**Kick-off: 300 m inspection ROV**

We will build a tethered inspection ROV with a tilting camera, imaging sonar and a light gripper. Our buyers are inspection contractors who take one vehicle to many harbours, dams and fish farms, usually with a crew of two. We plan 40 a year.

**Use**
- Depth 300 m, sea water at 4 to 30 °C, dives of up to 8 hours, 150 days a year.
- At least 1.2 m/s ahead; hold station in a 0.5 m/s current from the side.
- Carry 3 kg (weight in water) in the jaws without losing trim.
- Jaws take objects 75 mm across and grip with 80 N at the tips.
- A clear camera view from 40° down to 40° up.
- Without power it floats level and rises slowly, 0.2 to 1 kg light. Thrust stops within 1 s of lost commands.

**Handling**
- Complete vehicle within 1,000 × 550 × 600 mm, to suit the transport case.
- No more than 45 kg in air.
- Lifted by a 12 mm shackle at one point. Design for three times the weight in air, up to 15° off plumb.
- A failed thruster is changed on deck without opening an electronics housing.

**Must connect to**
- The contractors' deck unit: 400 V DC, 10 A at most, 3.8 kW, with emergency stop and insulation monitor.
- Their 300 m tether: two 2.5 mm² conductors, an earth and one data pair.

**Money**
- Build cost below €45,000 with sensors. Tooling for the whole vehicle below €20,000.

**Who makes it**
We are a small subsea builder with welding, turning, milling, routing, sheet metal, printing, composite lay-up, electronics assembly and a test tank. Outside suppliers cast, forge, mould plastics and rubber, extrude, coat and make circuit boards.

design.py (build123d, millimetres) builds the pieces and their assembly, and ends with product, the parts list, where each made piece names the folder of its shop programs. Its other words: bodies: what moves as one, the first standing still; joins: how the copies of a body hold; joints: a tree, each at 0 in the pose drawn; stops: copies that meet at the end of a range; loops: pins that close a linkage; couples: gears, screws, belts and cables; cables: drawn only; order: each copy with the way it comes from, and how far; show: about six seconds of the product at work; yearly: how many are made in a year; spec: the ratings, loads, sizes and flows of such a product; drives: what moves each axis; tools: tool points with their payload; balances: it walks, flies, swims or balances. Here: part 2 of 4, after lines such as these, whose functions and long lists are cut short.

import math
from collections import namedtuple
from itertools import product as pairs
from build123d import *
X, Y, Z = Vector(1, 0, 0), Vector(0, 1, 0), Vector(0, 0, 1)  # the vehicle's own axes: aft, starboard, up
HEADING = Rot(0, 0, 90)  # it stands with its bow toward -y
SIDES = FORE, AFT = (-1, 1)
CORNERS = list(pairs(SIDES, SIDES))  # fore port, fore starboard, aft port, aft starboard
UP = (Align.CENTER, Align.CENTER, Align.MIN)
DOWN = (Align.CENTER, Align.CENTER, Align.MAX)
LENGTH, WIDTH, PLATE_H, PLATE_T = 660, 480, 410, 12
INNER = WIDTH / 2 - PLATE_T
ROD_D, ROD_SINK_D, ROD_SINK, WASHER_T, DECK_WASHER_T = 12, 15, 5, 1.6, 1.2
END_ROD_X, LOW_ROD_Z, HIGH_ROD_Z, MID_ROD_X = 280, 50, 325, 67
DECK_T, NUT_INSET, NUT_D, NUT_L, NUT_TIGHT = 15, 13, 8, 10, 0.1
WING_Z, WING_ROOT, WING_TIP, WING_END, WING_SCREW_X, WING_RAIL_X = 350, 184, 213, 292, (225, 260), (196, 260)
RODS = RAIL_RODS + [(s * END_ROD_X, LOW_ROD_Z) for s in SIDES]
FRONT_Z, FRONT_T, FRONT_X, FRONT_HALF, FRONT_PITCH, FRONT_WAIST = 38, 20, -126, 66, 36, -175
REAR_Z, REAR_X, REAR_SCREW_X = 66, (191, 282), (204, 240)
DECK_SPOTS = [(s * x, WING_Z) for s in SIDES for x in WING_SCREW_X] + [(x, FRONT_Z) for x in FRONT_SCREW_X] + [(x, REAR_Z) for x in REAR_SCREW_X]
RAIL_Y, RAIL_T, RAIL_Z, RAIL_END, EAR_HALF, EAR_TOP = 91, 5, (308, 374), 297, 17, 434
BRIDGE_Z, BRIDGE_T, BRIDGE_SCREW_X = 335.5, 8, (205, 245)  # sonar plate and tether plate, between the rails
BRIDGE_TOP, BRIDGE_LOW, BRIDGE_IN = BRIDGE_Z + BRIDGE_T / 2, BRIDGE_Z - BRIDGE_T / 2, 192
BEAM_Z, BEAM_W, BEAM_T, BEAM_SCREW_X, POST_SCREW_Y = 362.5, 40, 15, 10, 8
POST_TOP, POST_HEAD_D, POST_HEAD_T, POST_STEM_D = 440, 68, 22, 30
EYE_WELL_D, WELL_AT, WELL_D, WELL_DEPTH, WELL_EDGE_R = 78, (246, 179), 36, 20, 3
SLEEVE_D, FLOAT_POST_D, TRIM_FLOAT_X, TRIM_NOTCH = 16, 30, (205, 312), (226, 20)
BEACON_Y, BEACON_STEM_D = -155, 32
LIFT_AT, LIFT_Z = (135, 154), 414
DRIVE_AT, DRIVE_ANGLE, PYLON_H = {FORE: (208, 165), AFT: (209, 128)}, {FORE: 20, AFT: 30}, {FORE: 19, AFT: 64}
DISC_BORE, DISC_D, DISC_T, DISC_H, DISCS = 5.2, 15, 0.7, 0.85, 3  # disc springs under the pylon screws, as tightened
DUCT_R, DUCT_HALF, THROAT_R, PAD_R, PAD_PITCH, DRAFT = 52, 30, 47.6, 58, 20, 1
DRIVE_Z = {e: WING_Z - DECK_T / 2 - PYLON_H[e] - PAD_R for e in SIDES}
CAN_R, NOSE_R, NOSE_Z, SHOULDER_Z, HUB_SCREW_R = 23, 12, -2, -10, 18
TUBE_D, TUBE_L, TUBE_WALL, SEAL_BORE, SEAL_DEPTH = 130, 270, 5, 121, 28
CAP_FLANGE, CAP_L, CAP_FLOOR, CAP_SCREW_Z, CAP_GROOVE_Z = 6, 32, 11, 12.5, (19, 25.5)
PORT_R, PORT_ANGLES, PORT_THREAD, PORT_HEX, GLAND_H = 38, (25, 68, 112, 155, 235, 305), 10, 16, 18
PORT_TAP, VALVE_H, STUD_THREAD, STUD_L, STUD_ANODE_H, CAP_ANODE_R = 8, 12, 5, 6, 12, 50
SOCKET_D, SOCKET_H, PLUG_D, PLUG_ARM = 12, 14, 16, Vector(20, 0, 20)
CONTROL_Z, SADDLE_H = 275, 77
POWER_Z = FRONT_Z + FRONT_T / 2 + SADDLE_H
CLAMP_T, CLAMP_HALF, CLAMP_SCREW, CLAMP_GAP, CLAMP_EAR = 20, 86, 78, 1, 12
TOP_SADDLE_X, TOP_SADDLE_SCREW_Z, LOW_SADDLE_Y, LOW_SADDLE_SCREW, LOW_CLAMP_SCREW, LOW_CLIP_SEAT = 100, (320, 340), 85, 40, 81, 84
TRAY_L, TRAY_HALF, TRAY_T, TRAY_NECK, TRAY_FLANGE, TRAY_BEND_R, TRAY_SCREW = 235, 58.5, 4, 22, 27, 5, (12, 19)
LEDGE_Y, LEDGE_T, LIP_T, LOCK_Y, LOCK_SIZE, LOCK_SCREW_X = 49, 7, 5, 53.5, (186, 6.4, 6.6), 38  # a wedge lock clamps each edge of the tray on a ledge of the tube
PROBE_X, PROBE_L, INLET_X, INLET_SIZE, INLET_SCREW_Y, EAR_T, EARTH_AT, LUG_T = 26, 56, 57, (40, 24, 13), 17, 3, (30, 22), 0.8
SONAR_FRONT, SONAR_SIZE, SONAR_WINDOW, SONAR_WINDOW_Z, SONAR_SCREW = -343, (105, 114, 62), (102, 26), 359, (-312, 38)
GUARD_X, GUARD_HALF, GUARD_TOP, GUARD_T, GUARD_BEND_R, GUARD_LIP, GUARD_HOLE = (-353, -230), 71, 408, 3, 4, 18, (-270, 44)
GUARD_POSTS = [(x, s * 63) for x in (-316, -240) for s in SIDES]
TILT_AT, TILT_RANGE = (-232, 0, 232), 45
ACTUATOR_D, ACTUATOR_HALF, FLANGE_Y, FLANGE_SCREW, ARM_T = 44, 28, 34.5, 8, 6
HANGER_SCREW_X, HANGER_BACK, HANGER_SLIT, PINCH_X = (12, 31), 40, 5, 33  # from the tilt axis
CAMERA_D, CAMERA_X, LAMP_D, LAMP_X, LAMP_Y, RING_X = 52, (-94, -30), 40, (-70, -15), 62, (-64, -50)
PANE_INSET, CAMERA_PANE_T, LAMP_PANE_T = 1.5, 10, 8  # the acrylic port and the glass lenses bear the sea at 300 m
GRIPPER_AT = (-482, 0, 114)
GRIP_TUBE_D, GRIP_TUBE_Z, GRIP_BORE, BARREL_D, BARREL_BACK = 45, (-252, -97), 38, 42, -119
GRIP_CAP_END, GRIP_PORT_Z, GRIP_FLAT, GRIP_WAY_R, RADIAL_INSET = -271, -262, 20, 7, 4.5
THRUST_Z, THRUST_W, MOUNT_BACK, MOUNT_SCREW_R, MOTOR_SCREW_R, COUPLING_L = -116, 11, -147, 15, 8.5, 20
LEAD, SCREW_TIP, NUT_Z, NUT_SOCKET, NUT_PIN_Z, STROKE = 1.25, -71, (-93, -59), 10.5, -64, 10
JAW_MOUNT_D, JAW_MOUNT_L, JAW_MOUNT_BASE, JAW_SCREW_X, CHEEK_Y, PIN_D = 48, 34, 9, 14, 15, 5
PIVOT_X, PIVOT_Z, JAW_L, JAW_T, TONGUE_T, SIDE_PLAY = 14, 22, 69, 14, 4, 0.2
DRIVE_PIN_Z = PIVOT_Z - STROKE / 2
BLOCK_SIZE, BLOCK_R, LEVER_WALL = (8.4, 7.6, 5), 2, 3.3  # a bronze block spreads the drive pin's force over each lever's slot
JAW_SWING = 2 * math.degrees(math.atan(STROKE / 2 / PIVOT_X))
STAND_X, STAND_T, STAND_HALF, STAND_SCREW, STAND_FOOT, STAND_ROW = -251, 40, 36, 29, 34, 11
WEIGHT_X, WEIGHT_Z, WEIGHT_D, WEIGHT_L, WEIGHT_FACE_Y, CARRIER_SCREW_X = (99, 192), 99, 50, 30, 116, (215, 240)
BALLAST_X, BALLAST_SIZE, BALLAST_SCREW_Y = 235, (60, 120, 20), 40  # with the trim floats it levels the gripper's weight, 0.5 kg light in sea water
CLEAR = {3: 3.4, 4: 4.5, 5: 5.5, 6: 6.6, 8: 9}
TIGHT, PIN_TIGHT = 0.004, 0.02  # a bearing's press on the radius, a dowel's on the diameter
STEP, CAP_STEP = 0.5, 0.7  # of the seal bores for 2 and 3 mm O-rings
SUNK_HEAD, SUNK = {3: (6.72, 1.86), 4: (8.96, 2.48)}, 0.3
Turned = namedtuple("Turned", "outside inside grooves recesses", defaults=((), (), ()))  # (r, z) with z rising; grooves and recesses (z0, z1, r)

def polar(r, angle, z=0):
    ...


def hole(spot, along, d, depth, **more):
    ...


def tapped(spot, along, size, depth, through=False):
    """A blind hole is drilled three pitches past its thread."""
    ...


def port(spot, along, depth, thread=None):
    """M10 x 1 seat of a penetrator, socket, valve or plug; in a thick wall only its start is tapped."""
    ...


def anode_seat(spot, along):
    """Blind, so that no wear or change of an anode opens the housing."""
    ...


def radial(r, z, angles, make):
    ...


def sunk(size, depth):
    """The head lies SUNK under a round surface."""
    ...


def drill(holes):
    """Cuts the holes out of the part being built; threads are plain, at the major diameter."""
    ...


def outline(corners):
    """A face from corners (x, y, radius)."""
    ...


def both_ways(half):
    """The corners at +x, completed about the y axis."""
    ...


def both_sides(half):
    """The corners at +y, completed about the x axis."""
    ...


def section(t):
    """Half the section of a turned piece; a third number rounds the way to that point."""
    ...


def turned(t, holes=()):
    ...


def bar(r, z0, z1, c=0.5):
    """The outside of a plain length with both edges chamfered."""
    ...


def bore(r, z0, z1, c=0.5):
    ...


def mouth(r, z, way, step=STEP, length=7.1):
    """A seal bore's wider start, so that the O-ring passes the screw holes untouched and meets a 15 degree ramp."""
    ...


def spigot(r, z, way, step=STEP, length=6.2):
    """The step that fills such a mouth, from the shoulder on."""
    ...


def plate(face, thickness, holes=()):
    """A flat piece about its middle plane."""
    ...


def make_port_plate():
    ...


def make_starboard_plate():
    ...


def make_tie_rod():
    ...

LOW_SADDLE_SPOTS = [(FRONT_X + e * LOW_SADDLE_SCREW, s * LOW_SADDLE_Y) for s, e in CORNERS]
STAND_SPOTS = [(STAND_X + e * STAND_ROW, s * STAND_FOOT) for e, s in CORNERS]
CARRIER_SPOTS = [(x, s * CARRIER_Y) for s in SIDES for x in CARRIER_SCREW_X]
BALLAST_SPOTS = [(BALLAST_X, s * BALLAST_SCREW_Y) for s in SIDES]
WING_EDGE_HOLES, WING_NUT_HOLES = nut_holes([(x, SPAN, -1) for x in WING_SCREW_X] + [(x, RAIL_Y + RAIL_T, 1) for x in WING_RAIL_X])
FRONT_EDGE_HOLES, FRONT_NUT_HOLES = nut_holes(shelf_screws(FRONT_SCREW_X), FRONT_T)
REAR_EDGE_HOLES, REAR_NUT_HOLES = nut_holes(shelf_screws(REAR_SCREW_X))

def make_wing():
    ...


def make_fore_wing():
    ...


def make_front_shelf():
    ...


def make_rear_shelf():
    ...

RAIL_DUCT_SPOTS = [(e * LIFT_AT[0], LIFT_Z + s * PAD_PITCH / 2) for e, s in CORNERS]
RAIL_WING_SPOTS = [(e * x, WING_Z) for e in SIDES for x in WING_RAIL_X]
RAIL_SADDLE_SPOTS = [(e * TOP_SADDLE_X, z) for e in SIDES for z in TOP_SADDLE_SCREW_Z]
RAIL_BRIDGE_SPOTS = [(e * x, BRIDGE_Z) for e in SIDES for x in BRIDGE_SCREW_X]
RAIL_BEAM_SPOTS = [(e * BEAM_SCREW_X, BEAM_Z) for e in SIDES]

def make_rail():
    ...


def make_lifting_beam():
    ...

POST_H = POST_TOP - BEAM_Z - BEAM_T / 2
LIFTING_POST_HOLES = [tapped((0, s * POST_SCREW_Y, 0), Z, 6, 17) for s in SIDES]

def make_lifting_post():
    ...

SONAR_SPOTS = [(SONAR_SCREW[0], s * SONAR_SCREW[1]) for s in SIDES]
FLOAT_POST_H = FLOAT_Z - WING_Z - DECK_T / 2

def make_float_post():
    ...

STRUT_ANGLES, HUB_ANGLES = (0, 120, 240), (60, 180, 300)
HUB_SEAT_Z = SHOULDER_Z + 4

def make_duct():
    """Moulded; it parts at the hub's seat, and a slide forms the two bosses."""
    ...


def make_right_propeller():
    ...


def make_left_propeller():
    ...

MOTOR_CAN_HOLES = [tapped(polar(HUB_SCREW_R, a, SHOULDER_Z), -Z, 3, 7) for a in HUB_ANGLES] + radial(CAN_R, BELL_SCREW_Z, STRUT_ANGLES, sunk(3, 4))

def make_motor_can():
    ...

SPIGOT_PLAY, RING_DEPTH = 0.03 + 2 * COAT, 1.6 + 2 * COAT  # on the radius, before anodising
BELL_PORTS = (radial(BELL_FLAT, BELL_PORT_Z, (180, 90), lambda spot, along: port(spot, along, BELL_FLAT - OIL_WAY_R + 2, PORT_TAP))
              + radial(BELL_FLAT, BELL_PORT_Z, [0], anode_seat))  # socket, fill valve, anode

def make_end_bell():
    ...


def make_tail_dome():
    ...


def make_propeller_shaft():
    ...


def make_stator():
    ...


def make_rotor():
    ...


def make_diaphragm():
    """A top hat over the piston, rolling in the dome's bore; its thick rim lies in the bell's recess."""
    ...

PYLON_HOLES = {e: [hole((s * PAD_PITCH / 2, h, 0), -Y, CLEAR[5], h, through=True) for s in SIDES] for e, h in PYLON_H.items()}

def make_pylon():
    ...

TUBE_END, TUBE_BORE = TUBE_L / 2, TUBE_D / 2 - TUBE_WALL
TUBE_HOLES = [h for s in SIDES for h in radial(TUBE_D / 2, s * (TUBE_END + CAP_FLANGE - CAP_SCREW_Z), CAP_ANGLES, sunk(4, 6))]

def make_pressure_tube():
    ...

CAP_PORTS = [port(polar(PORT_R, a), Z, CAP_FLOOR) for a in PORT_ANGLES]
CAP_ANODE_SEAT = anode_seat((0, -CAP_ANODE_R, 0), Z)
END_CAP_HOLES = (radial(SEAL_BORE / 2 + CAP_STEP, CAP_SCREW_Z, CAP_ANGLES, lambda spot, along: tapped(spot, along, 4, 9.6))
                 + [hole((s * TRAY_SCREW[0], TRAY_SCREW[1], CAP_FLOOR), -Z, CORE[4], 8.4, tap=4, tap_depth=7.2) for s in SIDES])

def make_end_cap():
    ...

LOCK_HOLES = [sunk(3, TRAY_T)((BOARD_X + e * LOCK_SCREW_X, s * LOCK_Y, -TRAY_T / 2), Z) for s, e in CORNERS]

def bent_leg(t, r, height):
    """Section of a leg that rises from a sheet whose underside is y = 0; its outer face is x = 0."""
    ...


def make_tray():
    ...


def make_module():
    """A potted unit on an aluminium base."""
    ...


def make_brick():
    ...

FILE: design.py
def make_wedge_lock():
    """As tightened by the screw at its end, which a straight key reaches through the tube's far mouth; slack, it is 0.8 lower."""
    length, width, height = LOCK_SIZE
    with BuildPart() as p:
        Box(*LOCK_SIZE, align=UP)
        for k, s in pairs(range(4), SIDES):  # joints of its five wedges
            with Locations(Pos((k - 1.5) * length / 5, s * width / 2, height / 2) * Rot(0, 45 * (-1) ** k, 0)):
                Box(0.5, 1, 3 * height, mode=Mode.SUBTRACT)
        with Locations(Plane((length / 2, 0, height / 2), z_dir=X)):
            Cylinder(2.75, 3, align=UP)
        with BuildSketch(Plane((length / 2 + 3, 0, height / 2), z_dir=X)):
            RegularPolygon(1.25, 6, major_radius=False)
        extrude(amount=-2, mode=Mode.SUBTRACT)
        drill([hole((e * LOCK_SCREW_X, 0, 0), Z, 3, 5.5) for e in SIDES])
    return p.part


def make_earth_lug():
    with BuildPart() as p:
        Cylinder(4, LUG_T, align=UP)
        Box(15, 4, LUG_T, align=(Align.MAX, Align.CENTER, Align.MIN))
        with Locations((-11, 0, 0)):
            Box(8, 4, 4, align=UP)
        Hole(2.15)
    return p.part


def make_leak_probe():
    """It reaches down to the tube's lowest line."""
    with BuildPart() as p:
        Box(10, 12, 3, align=DOWN)
        Box(2, 6, PROBE_L, align=DOWN)
    return p.part


def half_clamp(half, d):
    """One half of a split clamp: the corners at +x, less the seat."""
    with BuildSketch() as s:
        add(outline(both_ways(half)))
        Circle(d / 2, mode=Mode.SUBTRACT)
    return s.sketch.face()


SPLIT = CLAMP_GAP / 2
CLAMP_THREADS = [tapped((s * CLAMP_SCREW, SPLIT, 0), Y, 5, 14) for s in SIDES]
TOP_SADDLE_HOLES = CLAMP_THREADS + [tapped((s * RAIL_Y, z - CONTROL_Z, 0), -s * X, 5, 13) for s in SIDES for z in TOP_SADDLE_SCREW_Z]
LOW_FOOT = tapped((LOW_SADDLE_SCREW, SADDLE_H, 0), -Y, 6, 16.5)
LOW_SADDLE_HOLES = [LOW_FOOT, tapped((SPLIT, -LOW_CLAMP_SCREW, 0), X, 5, CLAMP_EAR, True)]
LOW_STRAP_HOLES = [LOW_FOOT, hole((SPLIT + CLAMP_EAR, -LOW_CLAMP_SCREW, 0), -X, CLEAR[5], CLAMP_EAR, through=True), tapped((LOW_CLIP_SEAT, 0, 0), -X, 5, 12)]
STRAP_HOLES = [hole((s * CLAMP_SCREW, SPLIT + CLAMP_EAR, 0), -Y, CLEAR[5], CLAMP_EAR, through=True) for s in SIDES]


def top_saddle_face():
    return half_clamp([(RAIL_Y, SPLIT, 2), (RAIL_Y, SADDLE_H, 3)], TUBE_D)


def low_saddle_face():
    """Saddle and strap stand on the shelf and meet over the tube: with the straps off, the housing leaves aft."""
    ear, top = SPLIT + CLAMP_EAR, -LOW_CLAMP_SCREW - 8
    with BuildSketch() as s:
        add(outline([(SPLIT, SADDLE_H, 2), (56, SADDLE_H, 3), (LOW_CLIP_SEAT, 12, 10), (LOW_CLIP_SEAT, -14, 10), (50, -60, 50), (ear, -73, 3.2), (ear, top, 2), (SPLIT, top, 2)]))
        Circle(TUBE_D / 2, mode=Mode.SUBTRACT)
    return s.sketch.face()


def strap_face():
    r = TUBE_D / 2 + 7
    with BuildSketch() as s:
        Circle(r)
        add(outline(both_ways([(CLAMP_HALF, SPLIT, 2), (CLAMP_HALF, SPLIT + CLAMP_EAR, 2)])))
        fillet([v for v in s.vertices() if v.Y > CLAMP_EAR and abs(v.X) < r], 3.2)
        with Locations((0, SPLIT)):
            Rectangle(2 * CLAMP_HALF, 2 * r, align=(Align.CENTER, Align.MAX), mode=Mode.SUBTRACT)
        Circle(TUBE_D / 2, mode=Mode.SUBTRACT)
    return s.sketch.face()


def make_top_saddle():
    return plate(top_saddle_face(), CLAMP_T, TOP_SADDLE_HOLES)


def make_low_saddle():
    return plate(low_saddle_face(), CLAMP_T, LOW_SADDLE_HOLES)


def make_low_strap():
    return plate(low_saddle_face(), CLAMP_T, LOW_STRAP_HOLES)


def make_strap():
    return plate(strap_face(), CLAMP_T, STRAP_HOLES)


# ================================================================ sonar, beacon and camera head
GUARD_POST_H = GUARD_TOP - GUARD_T - BRIDGE_TOP
GUARD_POST = Turned(bar(5, 0, GUARD_POST_H))
GUARD_POST_HOLES = [tapped((0, 0, 0), Z, 4, 10), tapped((0, 0, GUARD_POST_H), -Z, 4, 10)]


def make_guard_post():
    return turned(GUARD_POST, GUARD_POST_HOLES)


def guard_face(start):
    with BuildSketch() as s:
        add(outline(both_sides([(GUARD_X[1], GUARD_HALF, 5), (start, GUARD_HALF, 0)])))
        with Locations((GUARD_HOLE[0], 0)):
            RectangleRounded(GUARD_HOLE[1], GUARD_HOLE[1], 4, mode=Mode.SUBTRACT)
        with Locations(GUARD_POSTS):
            Circle(CLEAR[4] / 2, mode=Mode.SUBTRACT)
    return s.sketch.face()


def make_sonar_guard():
    """Top face down, lip up."""
    with BuildPart() as p:
        extrude(guard_face(GUARD_X[0] + GUARD_T + GUARD_BEND_R), GUARD_T)
        extrude(Pos(GUARD_X[0], 0) * (Plane.XZ * bent_leg(GUARD_T, GUARD_BEND_R, GUARD_LIP)), GUARD_HALF, both=True)
    return p.part


SONAR_PLUG = Vector(SONAR_FRONT + SONAR_SIZE[0] + 18, 34, 380)


def make_sonar():
    with BuildPart() as p:
        with Locations((SONAR_FRONT, 0, 0)):
            Box(*SONAR_SIZE, align=(Align.MIN, Align.CENTER, Align.MIN))
        fillet(p.edges().filter_by(Axis.X), 8)
        chamfer(p.faces().filter_by(Axis.X).edges(), 2)
        with Locations(Plane(SONAR_PLUG - Z * BRIDGE_TOP, z_dir=X)):
            Cylinder(8, 18, align=DOWN)
        drill([hole((x, y, 0), Z, 5, 10) for x, y in SONAR_SPOTS])
    return p.part


def make_sonar_window():
    """The sonar's polyurethane face, a band over each of its two arrays."""
    with BuildPart() as p:
        with BuildSketch():
            RectangleRounded(*SONAR_WINDOW, 9)
        extrude(amount=3)
        fillet(p.edges().group_by(Axis.Z)[-1], 1.5)
        with BuildSketch(Plane.XY.offset(3)):
            SlotOverall(SONAR_WINDOW[0] - 16, 8)
        extrude(amount=-3, mode=Mode.SUBTRACT)
    return p.part


def make_beacon():
    r = BEACON_STEM_D / 2
    with BuildPart() as p:
        revolve(section(Turned([(6, -85), (6, -73), (r, -73), (r, 0), (28, 0), (28, 5), (24, 7), (24, 14), (20, 14), (20, 36), (12, 38), (12, 40), (2, 50, 10)])), Axis.Z)
        with Locations((0, 0, 14)):
            with PolarLocations(21, 6):
                Cylinder(2.8, 45, align=UP)  # cage round the transducer
        revolve(section(Turned(bar(24, 58, 63, 1), bore(18, 58, 63))), Axis.Z)
    return p.part


HANGER_H = BRIDGE_LOW - TILT_AT[2]
HANGER_LUG = 13
HANGER_HOLES = ([tapped((x, HANGER_H, 0), -Y, 5, 14) for x in HANGER_SCREW_X]
                + [hole((PINCH_X, -HANGER_LUG, 0), Y, CLEAR[5], HANGER_LUG - HANGER_SLIT / 2, through=True), tapped((PINCH_X, HANGER_SLIT / 2, 0), Y, 5, 16)])


def hanger_face():
    with BuildSketch() as s:
        Circle(ACTUATOR_D / 2 + 6.5)
        add(outline([(4, -HANGER_LUG, 0), (HANGER_BACK, -HANGER_LUG, 2), (HANGER_BACK, HANGER_H, 2), (4, HANGER_H, 2)]))
        fillet([v for v in s.vertices() if 25 < Vector(v).length < 29], 2.5)
        Circle(ACTUATOR_D / 2, mode=Mode.SUBTRACT)
        Rectangle(HANGER_BACK + 1, HANGER_SLIT, align=(Align.MIN, Align.CENTER), mode=Mode.SUBTRACT)
    return s.sketch.face()


def make_tilt_hanger():
    return plate(hanger_face(), CLAMP_T, HANGER_HOLES)


ACTUATOR_PLUG, CAMERA_PLUG = Vector(28, 19, 0), Vector(-39, 0, -35)
RINGS = [(0, CAMERA_D, -1), (-LAMP_Y, LAMP_D, 1), (LAMP_Y, LAMP_D, 1)]  # place, bore, and the side of the pinch lugs
RING_MID, LUG_HALF = sum(RING_X) / 2, 8
PINCH_SPOTS = [(Vector(RING_MID, y, up * (d / 2 + 9)), Y if y > 0 else -Y) for y, d, up in RINGS]


def make_actuator_case():
    with BuildPart() as p:
        revolve(section(Turned(bar(ACTUATOR_D / 2, -ACTUATOR_HALF, ACTUATOR_HALF, 1), bore(6.05, -ACTUATOR_HALF, ACTUATOR_HALF))), Axis.Z)
        with Locations(Plane((ACTUATOR_PLUG.X, 0, ACTUATOR_PLUG.Y), z_dir=X)):
            Cylinder(5, 10, align=DOWN)
    return p.part


def make_actuator_output():
    a, b = ACTUATOR_HALF + 0.1, FLANGE_Y
    return turned(Turned([*bar(14, -b, -a), (6, -a), (6, a), *bar(14, a, b)]), [hole((0, e * FLANGE_SCREW, s * b), -s * Z, 4, b - a) for e, s in CORNERS])


def make_cradle():
    with BuildPart() as p:
        with BuildSketch(Plane.YZ.offset(RING_X[0])):
            Rectangle(2 * LAMP_Y, 24)
            for y, d, up in RINGS:
                with Locations((y, 0)):
                    Circle(d / 2 + 4)
                with Locations((y, up * (d / 2 + 7))):
                    RectangleRounded(2 * LUG_HALF, 16, 2)
            for y, d, up in RINGS:
                with Locations((y, 0)):
                    Circle(d / 2 + 0.05, mode=Mode.SUBTRACT)
                with Locations((y, up * (d / 2 + 7))):
                    Rectangle(2, 20, mode=Mode.SUBTRACT)
        extrude(amount=RING_X[1] - RING_X[0])
        for y in (-FLANGE_Y, FLANGE_Y + ARM_T):  # arms to the actuator's flanges
            with BuildSketch(Plane.XZ.offset(-y)):
                add(outline(both_sides([(15, 15, 14), (RING_X[1] - 1, 11, 0)])))
                with Locations([(0, e * FLANGE_SCREW) for e in SIDES]):
                    Circle(CLEAR[4] / 2, mode=Mode.SUBTRACT)
            extrude(amount=ARM_T)
        drill([hole(spot + s * way * LUG_HALF, -s * way, d, LUG_HALF) for spot, way in PINCH_SPOTS for s, d in ((1, CLEAR[4]), (-1, 5))])
    return p.part


def make_camera():
    length, r, seat = CAMERA_X[1] - CAMERA_X[0], CAMERA_D / 2, -PANE_INSET - CAMERA_PANE_T
    with BuildPart() as p:
        revolve(section(Turned(bar(r, -length, 0, 1.5), [(0, -length), (0, seat - 1), (7, seat - 1), (9, seat - 7), (17, seat - 7), (17, seat), (20, seat), (20, -1), (21, 0)])), Axis.Z)
        with Locations(Plane((CAMERA_PLUG.Z, 0, CAMERA_X[0] - CAMERA_PLUG.X), z_dir=X)):
            Cylinder(5, 12, align=UP)
    return p.part


LAMP_PLUG = 9


def make_lamp():
    length, r, seat = LAMP_X[1] - LAMP_X[0], LAMP_D / 2, -PANE_INSET - LAMP_PANE_T
    return turned(Turned([(5, -length - LAMP_PLUG), (5, -length), (r - 2, -length), (r, 2 - length), (r, LAMP_X[0] - RING_X[0]), *bar(r + 2, LAMP_X[0] - RING_X[0], 0, 1)[1:]],
                         [(0, -length - LAMP_PLUG), (0, seat - 9), (5, seat - 9), (14, seat), (16, seat), (16, -1), (17, 0)], [(z, z + 2, r - 2) for z in (-44, -38, -32)]))


def make_pane(d, t):
    return turned(Turned(bar(d / 2 - 0.02, -PANE_INSET - t, -PANE_INSET, 0.3)))


# ================================================================ gripper
TUBE_BACK, TUBE_FRONT = GRIP_TUBE_Z
GRIP_SCREW_Z = (TUBE_BACK + RADIAL_INSET, TUBE_FRONT - RADIAL_INSET)
GRIP_SPIGOT, GRIP_GROOVE_R = GRIP_BORE / 2 - SPIGOT_PLAY, GRIP_BORE / 2 - RING_DEPTH
GRIP_GROOVE_Z = (TUBE_BACK + 9.35, TUBE_FRONT - 12)
MOTOR_TUBE = Turned(bar(GRIP_TUBE_D / 2, *GRIP_TUBE_Z), [*mouth(19, TUBE_BACK, 1), (19, TUBE_BACK + 15), (18.5, TUBE_BACK + 16),
                                                       (18.5, TUBE_FRONT - 24), (19, TUBE_FRONT - 23), *mouth(19, TUBE_FRONT, -1)])
MOTOR_TUBE_HOLES = [h for z in GRIP_SCREW_Z for h in radial(GRIP_TUBE_D / 2, z, STRUT_ANGLES, sunk(3, 4.5))]
GRIP_CAP = Turned([*bar(GRIP_TUBE_D / 2, GRIP_CAP_END, TUBE_BACK), *spigot(GRIP_SPIGOT, TUBE_BACK, 1), *bar(GRIP_SPIGOT, TUBE_BACK, TUBE_BACK + 14)[2:]],
                  [(0, GRIP_CAP_END), (0, GRIP_CAP_END + 3.5), (GRIP_WAY_R, GRIP_CAP_END + 3.5), (GRIP_WAY_R, TUBE_BACK + 13.5), (GRIP_WAY_R + 0.5, TUBE_BACK + 14)],
                  [(GRIP_GROOVE_Z[0], GRIP_GROOVE_Z[0] + 2.65, GRIP_GROOVE_R)])
grip_threads = lambda z: radial(GRIP_BORE / 2 + STEP, z, STRUT_ANGLES, lambda spot, along: tapped(spot, along, 3, 6.1))
GRIP_CAP_HOLES = grip_threads(GRIP_SCREW_Z[0])
GRIP_PORTS = [port((0, GRIP_FLAT, GRIP_PORT_Z), -Y, GRIP_FLAT - GRIP_WAY_R + 2, PORT_TAP), anode_seat((0, -GRIP_FLAT, GRIP_PORT_Z), Y)]  # socket, anode
BUSH_Z, ROD_SEAL_Z, ROD_SEAL_H, ROD_R = -17.5, -5.5, 5, 6
THRUST_FRONT, NUT_STOP = THRUST_Z + THRUST_W, NUT_Z[1] + STROKE
BARREL = Turned([*bar(GRIP_SPIGOT, BARREL_BACK, TUBE_FRONT)[:2], *spigot(GRIP_SPIGOT, TUBE_FRONT, -1), *bar(BARREL_D / 2, TUBE_FRONT, 0, 0.3)],
                [(11.5, BARREL_BACK), (11 - TIGHT, BARREL_BACK + 0.5), (11 - TIGHT, THRUST_FRONT), (9, THRUST_FRONT), (9, NUT_STOP), (6.25, NUT_STOP), (6.25, BUSH_Z), (7, BUSH_Z), (7, ROD_SEAL_Z), (9, ROD_SEAL_Z), (9, -0.8), (9.3, 0)],
                [(GRIP_GROOVE_Z[1], GRIP_GROOVE_Z[1] + 2.65, GRIP_GROOVE_R)], [(THRUST_Z - 1.1, THRUST_Z, 11.5)])
BARREL_HOLES = grip_threads(GRIP_SCREW_Z[1]) + [tapped(polar(MOUNT_SCREW_R, a, BARREL_BACK), Z, 3, 7.6) for a in HUB_ANGLES] + [tapped((s * JAW_SCREW_X, 0, 0), -Z, 4, 9) for s in SIDES]
MOTOR_MOUNT = Turned(bar(18.2, MOUNT_BACK, BARREL_BACK, 0.3), [(6.35, MOUNT_BACK), (6.05, MOUNT_BACK + 0.3), (6.05, MOUNT_BACK + 4), (12, MOUNT_BACK + 4), (12, BARREL_BACK)])
SET_SCREW_Z = (BARREL_BACK - 5, BARREL_BACK - 15)
MOTOR_MOUNT_HOLES = ([hole(polar(MOUNT_SCREW_R, a, MOUNT_BACK), Z, 3.3, BARREL_BACK - MOUNT_BACK, through=True) for a in HUB_ANGLES]
                     + [hole(polar(MOTOR_SCREW_R, a, MOUNT_BACK), Z, 3.2, 4, through=True) for a in STRUT_ANGLES] + [hole((18.2, 0, z), -X, 6, 7.5, through=True) for z in SET_SCREW_Z])
COUPLING = Turned(bar(7, BARREL_BACK - COUPLING_L, BARREL_BACK, 0.3), bore(3.01, BARREL_BACK - COUPLING_L, BARREL_BACK, 0.3))
COUPLING_HOLES = [tapped((7, 0, z), -X, 4, 4.8, True) for z in SET_SCREW_Z]
THREAD_START, STUB_END = THRUST_FRONT - 0.5, BARREL_BACK - 9
LEAD_SCREW = Turned([(2.6, STUB_END), (3, STUB_END + 0.4), (3, BARREL_BACK), *bar(5.75, BARREL_BACK, THRUST_Z, 0.3), (4, THRUST_Z), *bar(4, THRUST_Z, SCREW_TIP, 0.9)[2:]],
                    [], [(THREAD_START - 2.5, THREAD_START, 3.1)])
STUB_FLAT = 2.5
LEAD_NUT = Turned(bar(8, *NUT_Z), bore(4, *NUT_Z))
LEAD_NUT_HOLES = [hole((0, 8, NUT_PIN_Z), -Y, 2.8, 16, ream=3 - PIN_TIGHT, through=True)]
ROD_RAMP, ROD_NECK_R, ROD_SHOULDER, ROD_TIP = (1.5, 5), 5, 5.5, DRIVE_PIN_Z + 6  # the tongue is thinner than the seal's lip, and a 15 degree ramp leads on to the track
PUSH_ROD = Turned([(3.5, NUT_Z[1] - 10), (3.99, NUT_Z[1] - 9.5), (3.99, NUT_Z[1]), (ROD_R - 0.32, NUT_Z[1]), (ROD_R - 0.02, NUT_Z[1] + 0.3),
                   (ROD_R - 0.02, ROD_RAMP[0]), (ROD_NECK_R, ROD_RAMP[1]), *bar(ROD_NECK_R, ROD_SHOULDER, ROD_TIP)[2:]])
PUSH_ROD_HOLES = [hole((0, 4, NUT_PIN_Z), -Y, 2.8, 8, ream=3 - PIN_TIGHT, through=True), hole((0, TONGUE_T / 2, DRIVE_PIN_Z), -Y, PIN_D - 0.2, TONGUE_T, ream=PIN_D - PIN_TIGHT, through=True)]
JAW_MOUNT = Turned(bar(JAW_MOUNT_D / 2, 0, JAW_MOUNT_L, 1.5), [(6.8, 0), (6.3, 0.5), (6.3, JAW_MOUNT_L)])
JAW_GAP, GUIDE_W, GUIDE_L, PIVOT_HOLE, JAW_SINK = JAW_T + 2 * SIDE_PLAY, PIN_D + 0.2, STROKE + 2, PIN_D + 0.03, 4.4


def make_motor_tube():
    return turned(MOTOR_TUBE, MOTOR_TUBE_HOLES)


def make_gripper_cap():
    with BuildPart() as p:
        revolve(section(GRIP_CAP), Axis.Z)
        Box(2 * GRIP_TUBE_D, 2 * GRIP_FLAT, -2 * GRIP_CAP_END, mode=Mode.INTERSECT)  # flats for the face seal and the anode
        drill(GRIP_CAP_HOLES + GRIP_PORTS)
    return p.part


def make_barrel():
    return turned(BARREL, BARREL_HOLES)


def make_motor_mount():
    return turned(MOTOR_MOUNT, MOTOR_MOUNT_HOLES)


def make_coupling():
    return turned(COUPLING, COUPLING_HOLES)


def make_lead_screw():
    with BuildPart() as p:
        revolve(section(LEAD_SCREW), Axis.Z)
        with Locations((STUB_FLAT, 0, BARREL_BACK - 1)):
            Box(2, 8, 10, align=(Align.MIN, Align.CENTER, Align.MAX), mode=Mode.SUBTRACT)
    return p.part


def make_lead_nut():
    return turned(LEAD_NUT, LEAD_NUT_HOLES)


def make_push_rod():
    with BuildPart() as p:
        revolve(section(PUSH_ROD), Axis.Z)
        with Locations([(0, s * (TONGUE_T / 2 + 3), ROD_SHOULDER) for s in SIDES]):
            Box(14, 6, 20, align=UP, mode=Mode.SUBTRACT)
        drill(PUSH_ROD_HOLES)
    return p.part


def make_jaw_mount():
    r = JAW_MOUNT_D / 2
    with BuildPart() as p:
        revolve(section(JAW_MOUNT), Axis.Z)
        with Locations((0, 0, JAW_MOUNT_BASE)):
            Box(2 * r, JAW_GAP, JAW_MOUNT_L, align=UP, mode=Mode.SUBTRACT)
        with Locations([(s * JAW_SCREW_X, 0, JAW_MOUNT_BASE) for s in SIDES]):
            CounterBoreHole(CLEAR[4] / 2, 4, JAW_SINK)
        with BuildSketch(Plane.XZ):
            with Locations((0, PIVOT_Z)):
                SlotCenterToCenter(GUIDE_L, GUIDE_W, rotation=90)
            with GridLocations(2 * PIVOT_X, 0, 2, 1):
                with Locations((0, PIVOT_Z)):
                    Circle(PIVOT_HOLE / 2)
        extrude(amount=r, both=True, mode=Mode.SUBTRACT)
        with Locations([(0, s * (CHEEK_Y + r / 2), JAW_MOUNT_BASE) for s in SIDES]):  # flats for the pins' clips
            Box(2 * r, r, JAW_MOUNT_L, align=UP, mode=Mode.SUBTRACT)
    return p.part


LEVER, LEVER_L = Vector(-STROKE / 2, -PIVOT_X).normalized(), 22
BLOCK_AT = math.hypot(PIVOT_X, STROKE / 2)  # from the pivot, with the jaws shut or open; half way it is PIVOT_X
SLOT_SIZE = (BLOCK_SIZE[0] + BLOCK_AT - PIVOT_X + 0.6, BLOCK_SIZE[1] + 0.1)
LEVER_FLOOR, BOSS_R, PIVOT_BORE = TONGUE_T / 2 + SIDE_PLAY, 5.2, PIN_D + 0.1
RELIEF_KNEE = Vector(-BOSS_R * math.tan(math.radians(JAW_SWING / 2)), -BOSS_R)
RELIEF_EDGE = [RELIEF_KNEE + polar(16, 180 - JAW_SWING), RELIEF_KNEE, Vector(10, -BOSS_R)]
BITE = 0.02 - PIVOT_X
HOOK = Vector(JAW_L - 6, BITE), Vector(51, -2.5)  # only the tips meet; behind them the jaws are hollow, and close round a bar of 76


def jaw_face():
    across, end = Vector(-LEVER.Y, LEVER.X) * (SLOT_SIZE[1] / 2 + LEVER_WALL), LEVER * LEVER_L
    corner, slope = lambda v, r: (v.X, v.Y, r), (HOOK[1] - HOOK[0]).normalized()
    with BuildSketch() as s:
        add(outline([(-5.5, 7, 6), (28, 10, 60), (54, 4, 40), (JAW_L, BITE + 3, 2), (JAW_L, BITE, 0), corner(HOOK[0], 0), corner(HOOK[1], 12), (34, 1, 40),
                     corner(across + LEVER * 2, 2.5), corner(end + across, 4.8), corner(end - across, 4.8), corner(-across, 6)]))
        with Locations([HOOK[0] + slope * d + Vector(-slope.Y, slope.X) * 1.5 for d in (4, 9.5)]):
            Circle(2.5, mode=Mode.SUBTRACT)  # teeth
    return s.sketch.face()


def lever_slot():
    with BuildSketch() as s:
        with Locations(LEVER * (PIVOT_X + BLOCK_AT) / 2):
            RectangleRounded(*SLOT_SIZE, BLOCK_R, rotation=math.degrees(math.atan2(LEVER.Y, LEVER.X)))
    return s.sketch.face()


def block_face():
    with BuildSketch() as s:
        RectangleRounded(*BLOCK_SIZE[:2], BLOCK_R)
    return s.sketch.face()


def make_jaw_block():
    return plate(block_face(), BLOCK_SIZE[2], [hole((0, 0, BLOCK_SIZE[2] / 2), -Z, PIVOT_HOLE, BLOCK_SIZE[2])])


def make_jaw():
    """The lever is left on one side only, so that two like jaws cross beside the rod's tongue."""
    with BuildPart() as p:
        extrude(jaw_face(), JAW_T / 2, both=True)
        with BuildSketch(Plane.XY.offset(LEVER_FLOOR)):
            add(outline([(v.X, v.Y, 0) for v in RELIEF_EDGE] + [(10, -25, 0), (-20, -25, 0)]))
        extrude(amount=-JAW_T, mode=Mode.SUBTRACT)
        with BuildSketch():
            Circle(PIVOT_BORE / 2)
            add(lever_slot())
        extrude(amount=JAW_T, both=True, mode=Mode.SUBTRACT)
    return p.part


CLIP_SEAT = CHEEK_Y + SIDE_PLAY


def make_jaw_pin():
    return turned(Turned(bar(PIN_D / 2, -17.5, 17.5), [], [(z, z + 0.75, 2) for z in (-CLIP_SEAT - 0.75, CLIP_SEAT)]))


GEARMOTOR_L = 76


def make_gearmotor():
    return turned(Turned([*bar(11, -GEARMOTOR_L, -38)[:2], (11, -38), *bar(12, -38, 0), (6, 0), (6, 2)], [(0, -GEARMOTOR_L), (0, -8), (3.02, -8), (3.02, 2)]),
                  [hole(polar(MOTOR_SCREW_R, a), -Z, 3, 5) for a in STRUT_ANGLES])


def make_gearmotor_shaft():
    with BuildPart() as p:
        revolve(section(Turned(bar(3, -8, 17, 0.3))), Axis.Z)
        with Locations((STUB_FLAT, 0, 5)):
            Box(2, 8, 14, align=(Align.MIN, Align.CENTER, Align.MIN), mode=Mode.SUBTRACT)
    return p.part


STAND_H, STAND_CAP_H = GRIPPER_AT[2] - FRONT_Z - FRONT_T / 2, 29.5
STAND_HOLES = [tapped((s * x, y, e * STAND_ROW), way, size, depth) for e, s in CORNERS for x, y, way, size, depth in ((STAND_SCREW, SPLIT, Y, 5, 12.5), (STAND_FOOT, STAND_H, -Y, 6, 16.5))]
STAND_EAR = 18.5
STAND_CAP_HOLES = [hole((s * STAND_SCREW, SPLIT + STAND_EAR, e * STAND_ROW), -Y, CLEAR[5], STAND_EAR, through=True) for e, s in CORNERS]


def stand_face():
    return half_clamp([(STAND_HALF, SPLIT, 2), (STAND_HALF, 30, 10), (45, 46, 10), (45, STAND_H, 2)], GRIP_TUBE_D)


def stand_cap_face():
    return half_clamp([(STAND_HALF, SPLIT, 2), (STAND_HALF, SPLIT + STAND_EAR, 2), (22, SPLIT + STAND_EAR, 8), (12, STAND_CAP_H, 10)], GRIP_TUBE_D)

def make_gripper_stand():
    return plate(stand_face(), STAND_T, STAND_HOLES)


def make_stand_cap():
    return plate(stand_cap_face(), STAND_T, STAND_CAP_HOLES)


# ================================================================ trim weights
REAR_TOP, WEIGHT_SINK = REAR_Z + DECK_T / 2, 12
CARRIER_THREADS = [tapped((x, WEIGHT_Z, CLAMP_T / 2), -Z, 8, CLAMP_T, True) for x in WEIGHT_X]
CARRIER_HOLES = [tapped((x, REAR_TOP, 0), Y, 6, 21) for x in CARRIER_SCREW_X]
TRIM_WEIGHT = Turned(bar(WEIGHT_D / 2, 0, WEIGHT_L, 1), [(CLEAR[8] / 2, 0), (CLEAR[8] / 2, WEIGHT_L - WEIGHT_SINK), (14, WEIGHT_L - WEIGHT_SINK), (14, WEIGHT_L - 1), (15, WEIGHT_L)])


def carrier_face():
    fore, aft = WEIGHT_X[0] - 18, CARRIER_SCREW_X[1] + 12
    return outline([(fore, WEIGHT_Z - 18, 16), (WEIGHT_X[0] + 14, WEIGHT_Z - 18, 12), (130, WEIGHT_Z + 2, 14), (158, WEIGHT_Z + 2, 14), (180, REAR_TOP, 3), (aft, REAR_TOP, 3),
                    (aft, WEIGHT_Z + 4, 10), (WEIGHT_X[1] + 20, WEIGHT_Z + 24, 20), (fore, WEIGHT_Z + 24, 18)])


def make_weight_carrier():
    return plate(carrier_face(), CLAMP_T, CARRIER_THREADS + CARRIER_HOLES)


def make_trim_weight():
    return turned(TRIM_WEIGHT)


BALLAST_HOLES = [tapped((0, s * BALLAST_SCREW_Y, 0), Z, 6, BALLAST_SIZE[2], True) for s in SIDES]


def make_ballast():
    with BuildPart() as p:
        Box(*BALLAST_SIZE, align=UP)
        drill(BALLAST_HOLES)
    return p.part


def trim_float_face():
    with BuildSketch() as s:
        notch = [(x, DRIVE_AT[FORE][1] + side * TRIM_NOTCH[1], 8) for side in (1, -1) for x in (TRIM_FLOAT_X[0], TRIM_NOTCH[0])[::side]]  # round the pylon screws
        inner, outer = RAIL_Y + RAIL_T + 1, INNER - 1
        add(outline([(TRIM_FLOAT_X[0], inner, 8), (TRIM_FLOAT_X[1], inner, 8), (TRIM_FLOAT_X[1], outer, 8), (TRIM_FLOAT_X[0], outer, 8), *notch]))
        with Locations(WELL_AT):
            Circle(FLOAT_POST_D / 2 + 0.25, mode=Mode.SUBTRACT)
    return s.sketch.face()


def make_trim_float():
    """Lies between a fore wing and the float"""
    return plate(trim_float_face(), FLOAT_POST_H)


# ================================================================ standard parts
def socket(key, top, depth):
    extrude(Pos(0, 0, top) * Face(Wire.make_polygon([polar(key / math.sqrt(3), 60 * k) for k in range(6)])), depth, dir=-Z, mode=Mode.SUBTRACT)


def screw(d, length, head, key, depth):
    with BuildPart() as p:
        revolve(section(Turned([(d * 0.38, -length), (d / 2, d * 0.12 - length), *head])), Axis.Z)
        socket(key, head[-1][1], depth)
    return p.part


def make_cap_screw(d, length):
    r, key = {3: (2.75, 2.5), 4: (3.5, 3), 5: (4.25, 4), 6: (5, 5), 8: (6.5, 6)}[d]
    return screw(d, length, [(d / 2, 0), (r, 0), (r, d * 0.9), (r * 0.9, d)], key, d * 0.55)


def make_button_screw(d, length):
    r, key = {3: (2.85, 2), 4: (3.8, 2.5), 5: (4.75, 3), 6: (5.25, 4), 8: (7, 5)}[d]
    return screw(d, length, [(d / 2, 0), (r, 0), (r, d * 0.08), (key * 0.62, d * 0.55, r * 1.2)], key, d * 0.33)


def make_sunk_screw(d, length):
    head, height = SUNK_HEAD[d]
    return screw(d, length, [(d / 2, -height), (head / 2, 0)], {3: 2, 4: 2.5}[d], height * 0.7)


def make_set_screw(d, length):
    return screw(d, length, [(d / 2, 0)], d / 2, d * 0.4)


def make_ring(inside, outside, height):
    with BuildPart() as p:
        Cylinder(outside / 2, height, align=UP)
        Hole(inside / 2)
    return p.part


def make_race(inside, outside, height):
    """A bearing's ring, a bush or a seal, with its edges broken."""
    return turned(Turned(bar(outside / 2, 0, height, 0.3), bore(inside / 2, 0, height, 0.3)))


def make_outer_race(inside, land, outside, height):
    """A bearing's outer ring with its balls and cage, which lie below its faces."""
    return turned(Turned(bar(outside / 2, 0, height, 0.3), [(land / 2, 0), (land / 2, 0.5), (inside / 2, 0.5), (inside / 2, height - 0.5), (land / 2, height - 0.5), (land / 2, height)]))


def make_nut(d, flats, height, top=()):
    """top: the outline of a locking collar above the hexagon."""
    with BuildPart() as p:
        with BuildSketch():
            RegularPolygon(flats / 2, 6, major_radius=False)
        extrude(amount=height)
        revolve(section(Turned([(flats / 2, 0), (flats, flats * 0.3), (flats, height - flats * 0.3), (flats / 2, height)] if height > flats * 0.6 else bar(flats * 0.58, 0, height, flats * 0.08))), Axis.Z, mode=Mode.INTERSECT)
        if top:
            revolve(section(Turned(top)), Axis.Z)
        drill([hole((0, 0, 0), Z, d, 2 * d)])
    return p.part


def make_insert(d, length):
    with BuildPart() as p:
        Cylinder((d + 1) / 2, length, align=DOWN)
        Hole(d / 2)
    return p.part


def make_dowel(d, length):
    return turned(Turned(bar(d / 2, 0, length, d / 10)))


def make_o_ring(groove_r, bore_r, cord):
    """As fitted: squeezed alike by the groove's floor and the bore."""
    with BuildPart() as p:
        Torus((groove_r + bore_r) / 2, cord / 2)
    return p.part


def make_clip(inside, outside, height, gap):
    with BuildPart() as p:
        add(make_ring(inside, outside, height))
        Box(outside, gap, height, align=(Align.MIN, Align.CENTER, Align.MIN), mode=Mode.SUBTRACT)
    return p.part


def make_circlip(groove, height, band, lug, eye, gap):
    """Seated, with its lugs; band and lug reach outward from a shaft's groove, or inward (negative) from a bore's; gap in degrees."""
    r, lug_angle = groove / 2, 30
    tip, root = gap / 2, gap / 2 + lug_angle
    with BuildPart() as p:
        with BuildSketch():
            with BuildLine():
                for radius, start, end in ((r, tip, 360 - tip), (r + band, root, 360 - root), (r + lug, tip, root), (r + lug, -root, -tip)):
                    CenterArc((0, 0), radius, start, end - start)
                for s, (radius, angle) in pairs(SIDES, ((r, tip), (r + band, root))):
                    Line(polar(radius, s * angle), polar(r + lug, s * angle))
            make_face()
            with Locations([polar(r + lug / 2, s * (tip + root) / 2) for s in SIDES]):
                Circle(eye / 2, mode=Mode.SUBTRACT)
        extrude(amount=height, dir=Z)
    return p.part


def make_disc_springs():
    """Stacked turn about, the lowest on its rim."""
    rise, land = DISC_H - DISC_T, 0.3
    with BuildPart() as p:
        with BuildSketch(Plane.XZ):
            for k in range(DISCS):
                inner, outer = (k * DISC_H + rise * (k % 2 == side) for side in (0, 1))
                low = [(DISC_BORE / 2, inner), (DISC_BORE / 2 + land, inner), (DISC_D / 2 - land, outer), (DISC_D / 2, outer)]
                add(outline([(r, z, 0) for r, z in low] + [(r, z + DISC_T, 0) for r, z in low[::-1]]))
        revolve(axis=Axis.Z)
    return p.part


def make_barrel_nut():
    with BuildPart() as p:
        Cylinder(NUT_D / 2, NUT_L)
        Cylinder(2.5, NUT_D, rotation=(90, 0, 0), mode=Mode.SUBTRACT)
        with Locations((0, 0, NUT_L / 2)):
            Box(1, NUT_D, 2.4, mode=Mode.SUBTRACT)
    return p.part


def make_fitting(height, way):
    """An M10 x 1 penetrator, socket, valve, plug or gauge; way is the bore. Its face seal, its contacts or ball, and the potting round the cable are not drawn"""
    with BuildPart() as p:
        revolve(section(Turned([(4.5, -6), (5, -5.5), (5, 0), (SOCKET_D / 2, 0), (SOCKET_D / 2, height - 1), (SOCKET_D / 2 - 1, height)])), Axis.Z)
        with BuildSketch():
            RegularPolygon(PORT_HEX / 2, 6, major_radius=False)
        extrude(amount=6)
        if way:
            Hole(way / 2)
    return p.part


def make_elbow_plug():
    """Moulded on its cable; a keyed insert and a knurled sleeve hold it on the socket."""
    top = PLUG_ARM.Z + 6
    with BuildPart() as p:
        revolve(section(Turned([*bar(PLUG_D / 2, 7, SOCKET_H + 1), (6.5, SOCKET_H + 1), (6.5, top - 1.5), (5, top)], [(SOCKET_D / 2, 7), (SOCKET_D / 2, SOCKET_H), (0, SOCKET_H), (0, top)])), Axis.Z)
        with Locations(Plane(Z * PLUG_ARM.Z, z_dir=X)):
            Cone(4.8, 4, PLUG_ARM.X, align=UP)
    return p.part


CONNECTOR_TAIL = 40


def make_tether_connector():
    """An in-line plug, moulded onto its tail, so that its back is as tight as its face. It passes up through the plate."""
    with BuildPart() as p:
        revolve(section(Turned([(4, -CONNECTOR_TAIL), (8, -24), (8, 0), (8, 20), (7, 20), (7, 42), (6.5, 43)])), Axis.Z)
        with BuildSketch():
            RegularPolygon(11, 6, major_radius=False)
        extrude(amount=-7)
        drill([hole((0, 0, 43), -Z, 11, 12)])
        with Locations((0, 0, 31)):
            with PolarLocations(3.4, 5):
                Cylinder(1, 10, align=UP)
    return p.part


def make_eye_bolt():
    with BuildPart() as p:
        revolve(section(Turned([(3.4, -13), (4, -12.4), (4, 0), (10, 0), (10, 4), (6, 7)])), Axis.Z)
        with Locations((0, 0, 19)):
            Torus(14, 4, rotation=(90, 0, 0))
    return p.part


BAND_T, LOOP_D, LOOP_AT, ROD_CLIP_DROP = 1.6, 14, Vector(17, 0, 8.6), 11  # cable clips


def make_cable_clip():
    with BuildPart() as p:
        with Locations((-4.3, 0, 0)):
            Box(LOOP_AT.X, 12, BAND_T, align=(Align.MIN, Align.CENTER, Align.MIN))
        Hole(2.65)
        with Locations(Plane(LOOP_AT, z_dir=Y)):
            Cylinder(LOOP_AT.Z, 12)
            Cylinder(LOOP_D / 2, 12, mode=Mode.SUBTRACT)
    return p.part


def make_rod_clip():
    """Snaps onto a rod from below; the cable crosses under it, and snaps in likewise."""
    with BuildPart() as p:
        Cylinder(ROD_D / 2 + 1.5, 10, rotation=(90, 0, 0))
        with Locations((0, 0, -ROD_CLIP_DROP)):
            Cylinder(4.7, 10, rotation=(0, 90, 0))
            Cylinder(3.2, 10, rotation=(0, 90, 0), mode=Mode.SUBTRACT)
            Box(10, 4.4, 5, align=DOWN, mode=Mode.SUBTRACT)
        Cylinder(ROD_D / 2, 12, rotation=(90, 0, 0), mode=Mode.SUBTRACT)
        Box(ROD_D - 1.5, 12, ROD_D, align=UP, mode=Mode.SUBTRACT)
    return p.part


ANODE_SEAT = 8


def make_anode():
    return turned(Turned([(20, 0), (17, 14)], [(2.75, 0), (2.75, ANODE_SEAT), (6, ANODE_SEAT), (6, 14)]))


def make_stud_anode():
    """A zinc hexagon, cast on a stainless stud."""
    r = STUD_THREAD / 2
    with BuildPart() as p:
        with BuildSketch():
            RegularPolygon(PORT_HEX / 2, 6, major_radius=False)
        extrude(amount=STUD_ANODE_H)
        revolve(section(Turned([(PORT_HEX, 0), (PORT_HEX, STUD_ANODE_H - 5), (PORT_HEX / 2 - 0.5, STUD_ANODE_H)])), Axis.Z, mode=Mode.INTERSECT)
        revolve(section(Turned([(r - 0.6, -STUD_L), (r, 0.6 - STUD_L), (r, 0)])), Axis.Z)
    return p.part


# ================================================================ places
def at(spot, way, x=None):
    return Location(Plane(spot, x_dir=x, z_dir=way))


def mouths(places, holes, lift=0):
    """Where screws sit that enter these holes, lift outside each mouth."""
    return [p * at(Vector(h["at"]) - Vector(h["along"]) * lift, -Vector(h["along"])) for p in places for h in holes]


def through_plates(spots, y, inward=False):
    return [at((x, s * y, z), (-s if inward else s) * Y) for s in SIDES for x, z in spots]


def from_below(spots, z):
    return [at((x, y, z), -Z) for x, y in spots]


THRUSTERS = ([at((e * LIFT_AT[0], s * LIFT_AT[1], LIFT_Z), Z, -s * Y) for e, s in CORNERS]
             + [at((e * DRIVE_AT[e][0], s * DRIVE_AT[e][1], DRIVE_Z[e]), Y * s * polar(1, DRIVE_ANGLE[e]).Y - X * e * polar(1, DRIVE_ANGLE[e]).X, Z) for e, s in CORNERS])
THRUSTER_NAMES = [f"{end} {side} {kind}" for kind in ("lift", "drive") for end in ("fore", "aft") for side in ("port", "starboard")]
RIGHT_HANDED = (0, 3, 4, 7)
LEFT_HANDED = (1, 2, 5, 6)
WINGS = [Pos(0, 0, WING_Z) * Rot(*turn) for turn in ((0, 0, 180), (0, 180, 0), (180, 0, 0), (0, 0, 0))]
FRONT_SHELF, REAR_SHELF, BRIDGES = Pos(0, 0, FRONT_Z), Pos(0, 0, REAR_Z), Pos(0, 0, BRIDGE_Z)
HOUSINGS = [at((0, 0, CONTROL_Z), X, Y), at((FRONT_X, 0, POWER_Z), -Y, X)]  # control, power
CAPS = [h * Rot(0, turn, 0) * Pos(0, 0, -TUBE_END - CAP_FLANGE) for h in HOUSINGS for turn in (0, 180)]  # fore, aft, starboard, port
TRAYS = [cap * at((0, 0, CAP_FLOOR), Y, Z) for cap in CAPS[::2]]
EARTHS = [TRAYS[1] * at((*EARTH_AT, -TRAY_T / 2), -Z, X), CAPS[3] * at((*TRAY_SCREW, CAP_FLOOR), Z, Y)]  # on the power tray, on the far cap
TOP_SADDLES = [at((e * TOP_SADDLE_X, 0, CONTROL_Z), X, Y) for e in SIDES]
LOW_SADDLES, LOW_STRAPS = ([at((FRONT_X, s * LOW_SADDLE_Y, POWER_Z), e * Y, e * X) for s in SIDES] for e in SIDES)
STRAPS = [p * Rot(0, 0, 180) for p in TOP_SADDLES]
PYLONS = [t * at((PAD_R, 0, 0), Y, Z) for t in THRUSTERS[4:]]
HEAD, GRIPPER = Pos(*TILT_AT), at(GRIPPER_AT, -X, Z)
HANGER, ACTUATOR = at(TILT_AT, -Y, X), at(TILT_AT, Y, X)
CAMERA, LAMPS = HEAD * at((CAMERA_X[0], 0, 0), -X, Z), [HEAD * at((LAMP_X[0], s * LAMP_Y, 0), -X, Z) for s in SIDES]
STAND = at((STAND_X, 0, GRIPPER_AT[2]), -X, Y)
STAND_CAP = STAND * Rot(0, 0, 180)
JAWS = [GRIPPER * Rot(0, 0, turn) * at((PIVOT_X, 0, PIVOT_Z), Y, Z) for turn in (0, 180)]
JAW_BLOCKS = [j * at(LEVER * BLOCK_AT + Z * (LEVER_FLOOR + JAW_T / 2) / 2, Z, LEVER) for j in JAWS]
JAW_PINS = [GRIPPER * at(centre, Y, -Z) for centre in ((PIVOT_X, 0, PIVOT_Z), (-PIVOT_X, 0, PIVOT_Z), (0, 0, DRIVE_PIN_Z))]
WEIGHTS = [at((x, s * (WEIGHT_FACE_Y - WEIGHT_L), WEIGHT_Z), s * Y) for s in SIDES for x in WEIGHT_X]
LIFTING_POST_AT = Pos(0, 0, POST_TOP - POST_H)
# What each port of the four caps takes: cable, link socket, blank, vent or depth gauge.
PORT_USE = ["ccbccc", "cdvcsb", "cccccc", "ccccvb"]
fittings = lambda use: [p for p, u in zip(mouths(CAPS, CAP_PORTS), "".join(PORT_USE)) if u == use]
on_tray = lambda spots, z, way=Z: [t * at((x, y, z), way) for t in TRAYS for x, y in spots]
on_thrusters = lambda *places: [t * p for t in THRUSTERS for p in places]

BARREL_NUTS = [deck * Pos(*h["at"][:2]) for deck, holes in [*((w, WING_NUT_HOLES) for w in WINGS), (FRONT_SHELF, FRONT_NUT_HOLES), (REAR_SHELF, REAR_NUT_HOLES)] for h in holes]
DECK_WASHERS, DECK_SCREWS = (through_plates(DECK_SPOTS, WIDTH / 2 + lift) for lift in (0, DECK_WASHER_T))
ROD_WASHERS, ROD_SCREWS = (through_plates(RODS, WIDTH / 2 - ROD_SINK + lift) for lift in (0, WASHER_T))
WING_SCREWS = through_plates(RAIL_WING_SPOTS, RAIL_Y, True)
DUCT_SCREWS = through_plates(RAIL_DUCT_SPOTS, RAIL_Y, True)
SADDLE_SCREWS = through_plates(RAIL_SADDLE_SPOTS, RAIL_Y + RAIL_T)
BRIDGE_SCREWS = through_plates(RAIL_BRIDGE_SPOTS, RAIL_Y + RAIL_T)
BEAM_SCREWS = through_plates(RAIL_BEAM_SPOTS, RAIL_Y + RAIL_T)
POST_SCREWS = mouths([LIFTING_POST_AT], LIFTING_POST_HOLES, BEAM_T)
PYLON_WASHERS, PYLON_SPRINGS, PYLON_SCREWS = (mouths(PYLONS[:2], PYLON_HOLES[FORE], DECK_T + lift) + mouths(PYLONS[2:], PYLON_HOLES[AFT], DECK_T + lift)
                                              for lift in (0, DECK_WASHER_T, DECK_WASHER_T + DISCS * DISC_H))
FOOT_WASHERS = from_below(LOW_SADDLE_SPOTS + STAND_SPOTS, FRONT_Z - FRONT_T / 2) + from_below(CARRIER_SPOTS + BALLAST_SPOTS, REAR_Z - DECK_T / 2)
FOOT_SCREWS = [p * Pos(0, 0, WASHER_T) for p in FOOT_WASHERS]
STRAP_SCREWS = mouths(STRAPS[:1], STRAP_HOLES) + mouths(STRAPS[1:], STRAP_HOLES, BAND_T)
CLAMP_SCREWS, CLIP_SCREWS = mouths(LOW_STRAPS, LOW_STRAP_HOLES[1:2]), mouths(LOW_STRAPS, LOW_STRAP_HOLES[2:], BAND_T)
HIGH_CLIPS = [at((TOP_SADDLE_X, s * CLAMP_SCREW, CONTROL_Z - SPLIT - CLAMP_EAR), -Z, s * Y) for s in SIDES]
LOW_CLIPS = [at((FRONT_X + LOW_CLIP_SEAT, s * LOW_SADDLE_Y, POWER_Z), X, Z) for s in SIDES]
LEAD_Y, LEAD_Z = 215, WING_Z - ROD_CLIP_DROP
ROD_CLIPS = [(e * MID_ROD_X, s * LEAD_Y) for e, s in CORNERS]
STAND_SCREWS = mouths([STAND_CAP], STAND_CAP_HOLES)
HUB_SCREWS = on_thrusters(*[Pos(polar(HUB_SCREW_R, a, HUB_SEAT_Z)) for a in HUB_ANGLES])
BELL_SCREWS = mouths(THRUSTERS, MOTOR_CAN_HOLES[3:], -SUNK)
DUCT_INSERTS = on_thrusters(*[at((PAD_R, 0, s * PAD_PITCH / 2), X) for s in SIDES])
CAP_SCREWS = mouths(HOUSINGS, TUBE_HOLES, -SUNK)
TRAY_SCREWS = mouths(CAPS[::2], END_CAP_HOLES[4:], TRAY_T)
LOCK_SCREWS = mouths(TRAYS, LOCK_HOLES, -SUNK)
FILL_VALVES = on_thrusters(at(BELL_PORTS[1]["at"], Y, Z))
STUD_ANODES = on_thrusters(at(BELL_PORTS[2]["at"], X, Y)) + mouths(CAPS, [CAP_ANODE_SEAT]) + [GRIPPER * at(GRIP_PORTS[1]["at"], -Y, X)]
MOTOR_SOCKETS = on_thrusters(at(BELL_PORTS[0]["at"], -X, Y)) + [GRIPPER * at(GRIP_PORTS[0]["at"], Y, X)]
PLUG_WAYS = [-e * X for e, s in CORNERS] + [X if e == FORE else -s * Y for e, s in CORNERS] + [Z]  # in which each plug's cable leaves
MOTOR_PLUGS = [at(p.position, Vector(p.z_axis.direction), way) for p, way in zip(MOTOR_SOCKETS, PLUG_WAYS)]
LINK_PLUG = at(fittings("s")[0].position, X, -Z)
GRIP_SCREWS = mouths([GRIPPER], MOTOR_TUBE_HOLES, -SUNK)
FLANGE_SCREWS = [HEAD * at((0, s * (FLANGE_Y + ARM_T), e * FLANGE_SCREW), s * Y) for s, e in CORNERS]
PINCH_SCREWS = [HEAD * at(spot + way * LUG_HALF, way) for spot, way in PINCH_SPOTS]
PINCH_INSERTS = [HEAD * at(spot - way * LUG_HALF, -way) for spot, way in PINCH_SPOTS]

if __name__ == "__main__":
    rod, wing, rail, barrel_nut, float_post = make_tie_rod(), make_wing(), make_rail(), make_barrel_nut(), make_float_post()
    duct, can, bell, dome, shaft, pylon = make_duct(), make_motor_can(), make_end_bell(), make_tail_dome(), make_propeller_shaft(), make_pylon()
    right, left, stator, rotor, diaphragm = make_right_propeller(), make_left_propeller(), make_stator(), make_rotor(), make_diaphragm()
    tube, cap, tray, strap, top_saddle, low_saddle = make_pressure_tube(), make_end_cap(), make_tray(), make_strap(), make_top_saddle(), make_low_saddle()
    jaw, weight, carrier, guard_post, lamp, lens = make_jaw(), make_trim_weight(), make_weight_carrier(), make_guard_post(), make_lamp(), make_pane(32, LAMP_PANE_T)
    driver, converter, anode = make_module(), make_brick(), make_anode()
    lock_nut, jaw_pin = make_nut(8, 13, 6.8, [(6.1, 6.8), (5.2, 9.2)]), make_jaw_pin()
    copies = lambda places, piece: [HEADING * p * piece for p in places]
    assembly = Compound(children=[
        HEADING * at((0, -INNER, 0), -Y, X) * make_port_plate(),  # Port plate-1
        HEADING * at((0, INNER, 0), Y, -X) * make_starboard_plate(),  # Starboard plate-1
        *[HEADING * at((x, 0, z), Y) * rod for x, z in RODS],  # Tie rod
        *copies(WINGS[:2], make_fore_wing()),  # Fore wing
        *copies(WINGS[2:], wing),  # Wing
        HEADING * FRONT_SHELF * make_front_shelf(),  # Front shelf-1
        HEADING * REAR_SHELF * make_rear_shelf(),  # Rear shelf-1
        *[HEADING * at((0, s * (RAIL_Y + RAIL_T / 2), 0), -Y, X) * rail for s in SIDES],  # Rail
        HEADING * Pos(0, 0, BEAM_Z) * make_lifting_beam(),  # Lifting beam-1
        HEADING * LIFTING_POST_AT * make_lifting_post(),  # Lifting post-1
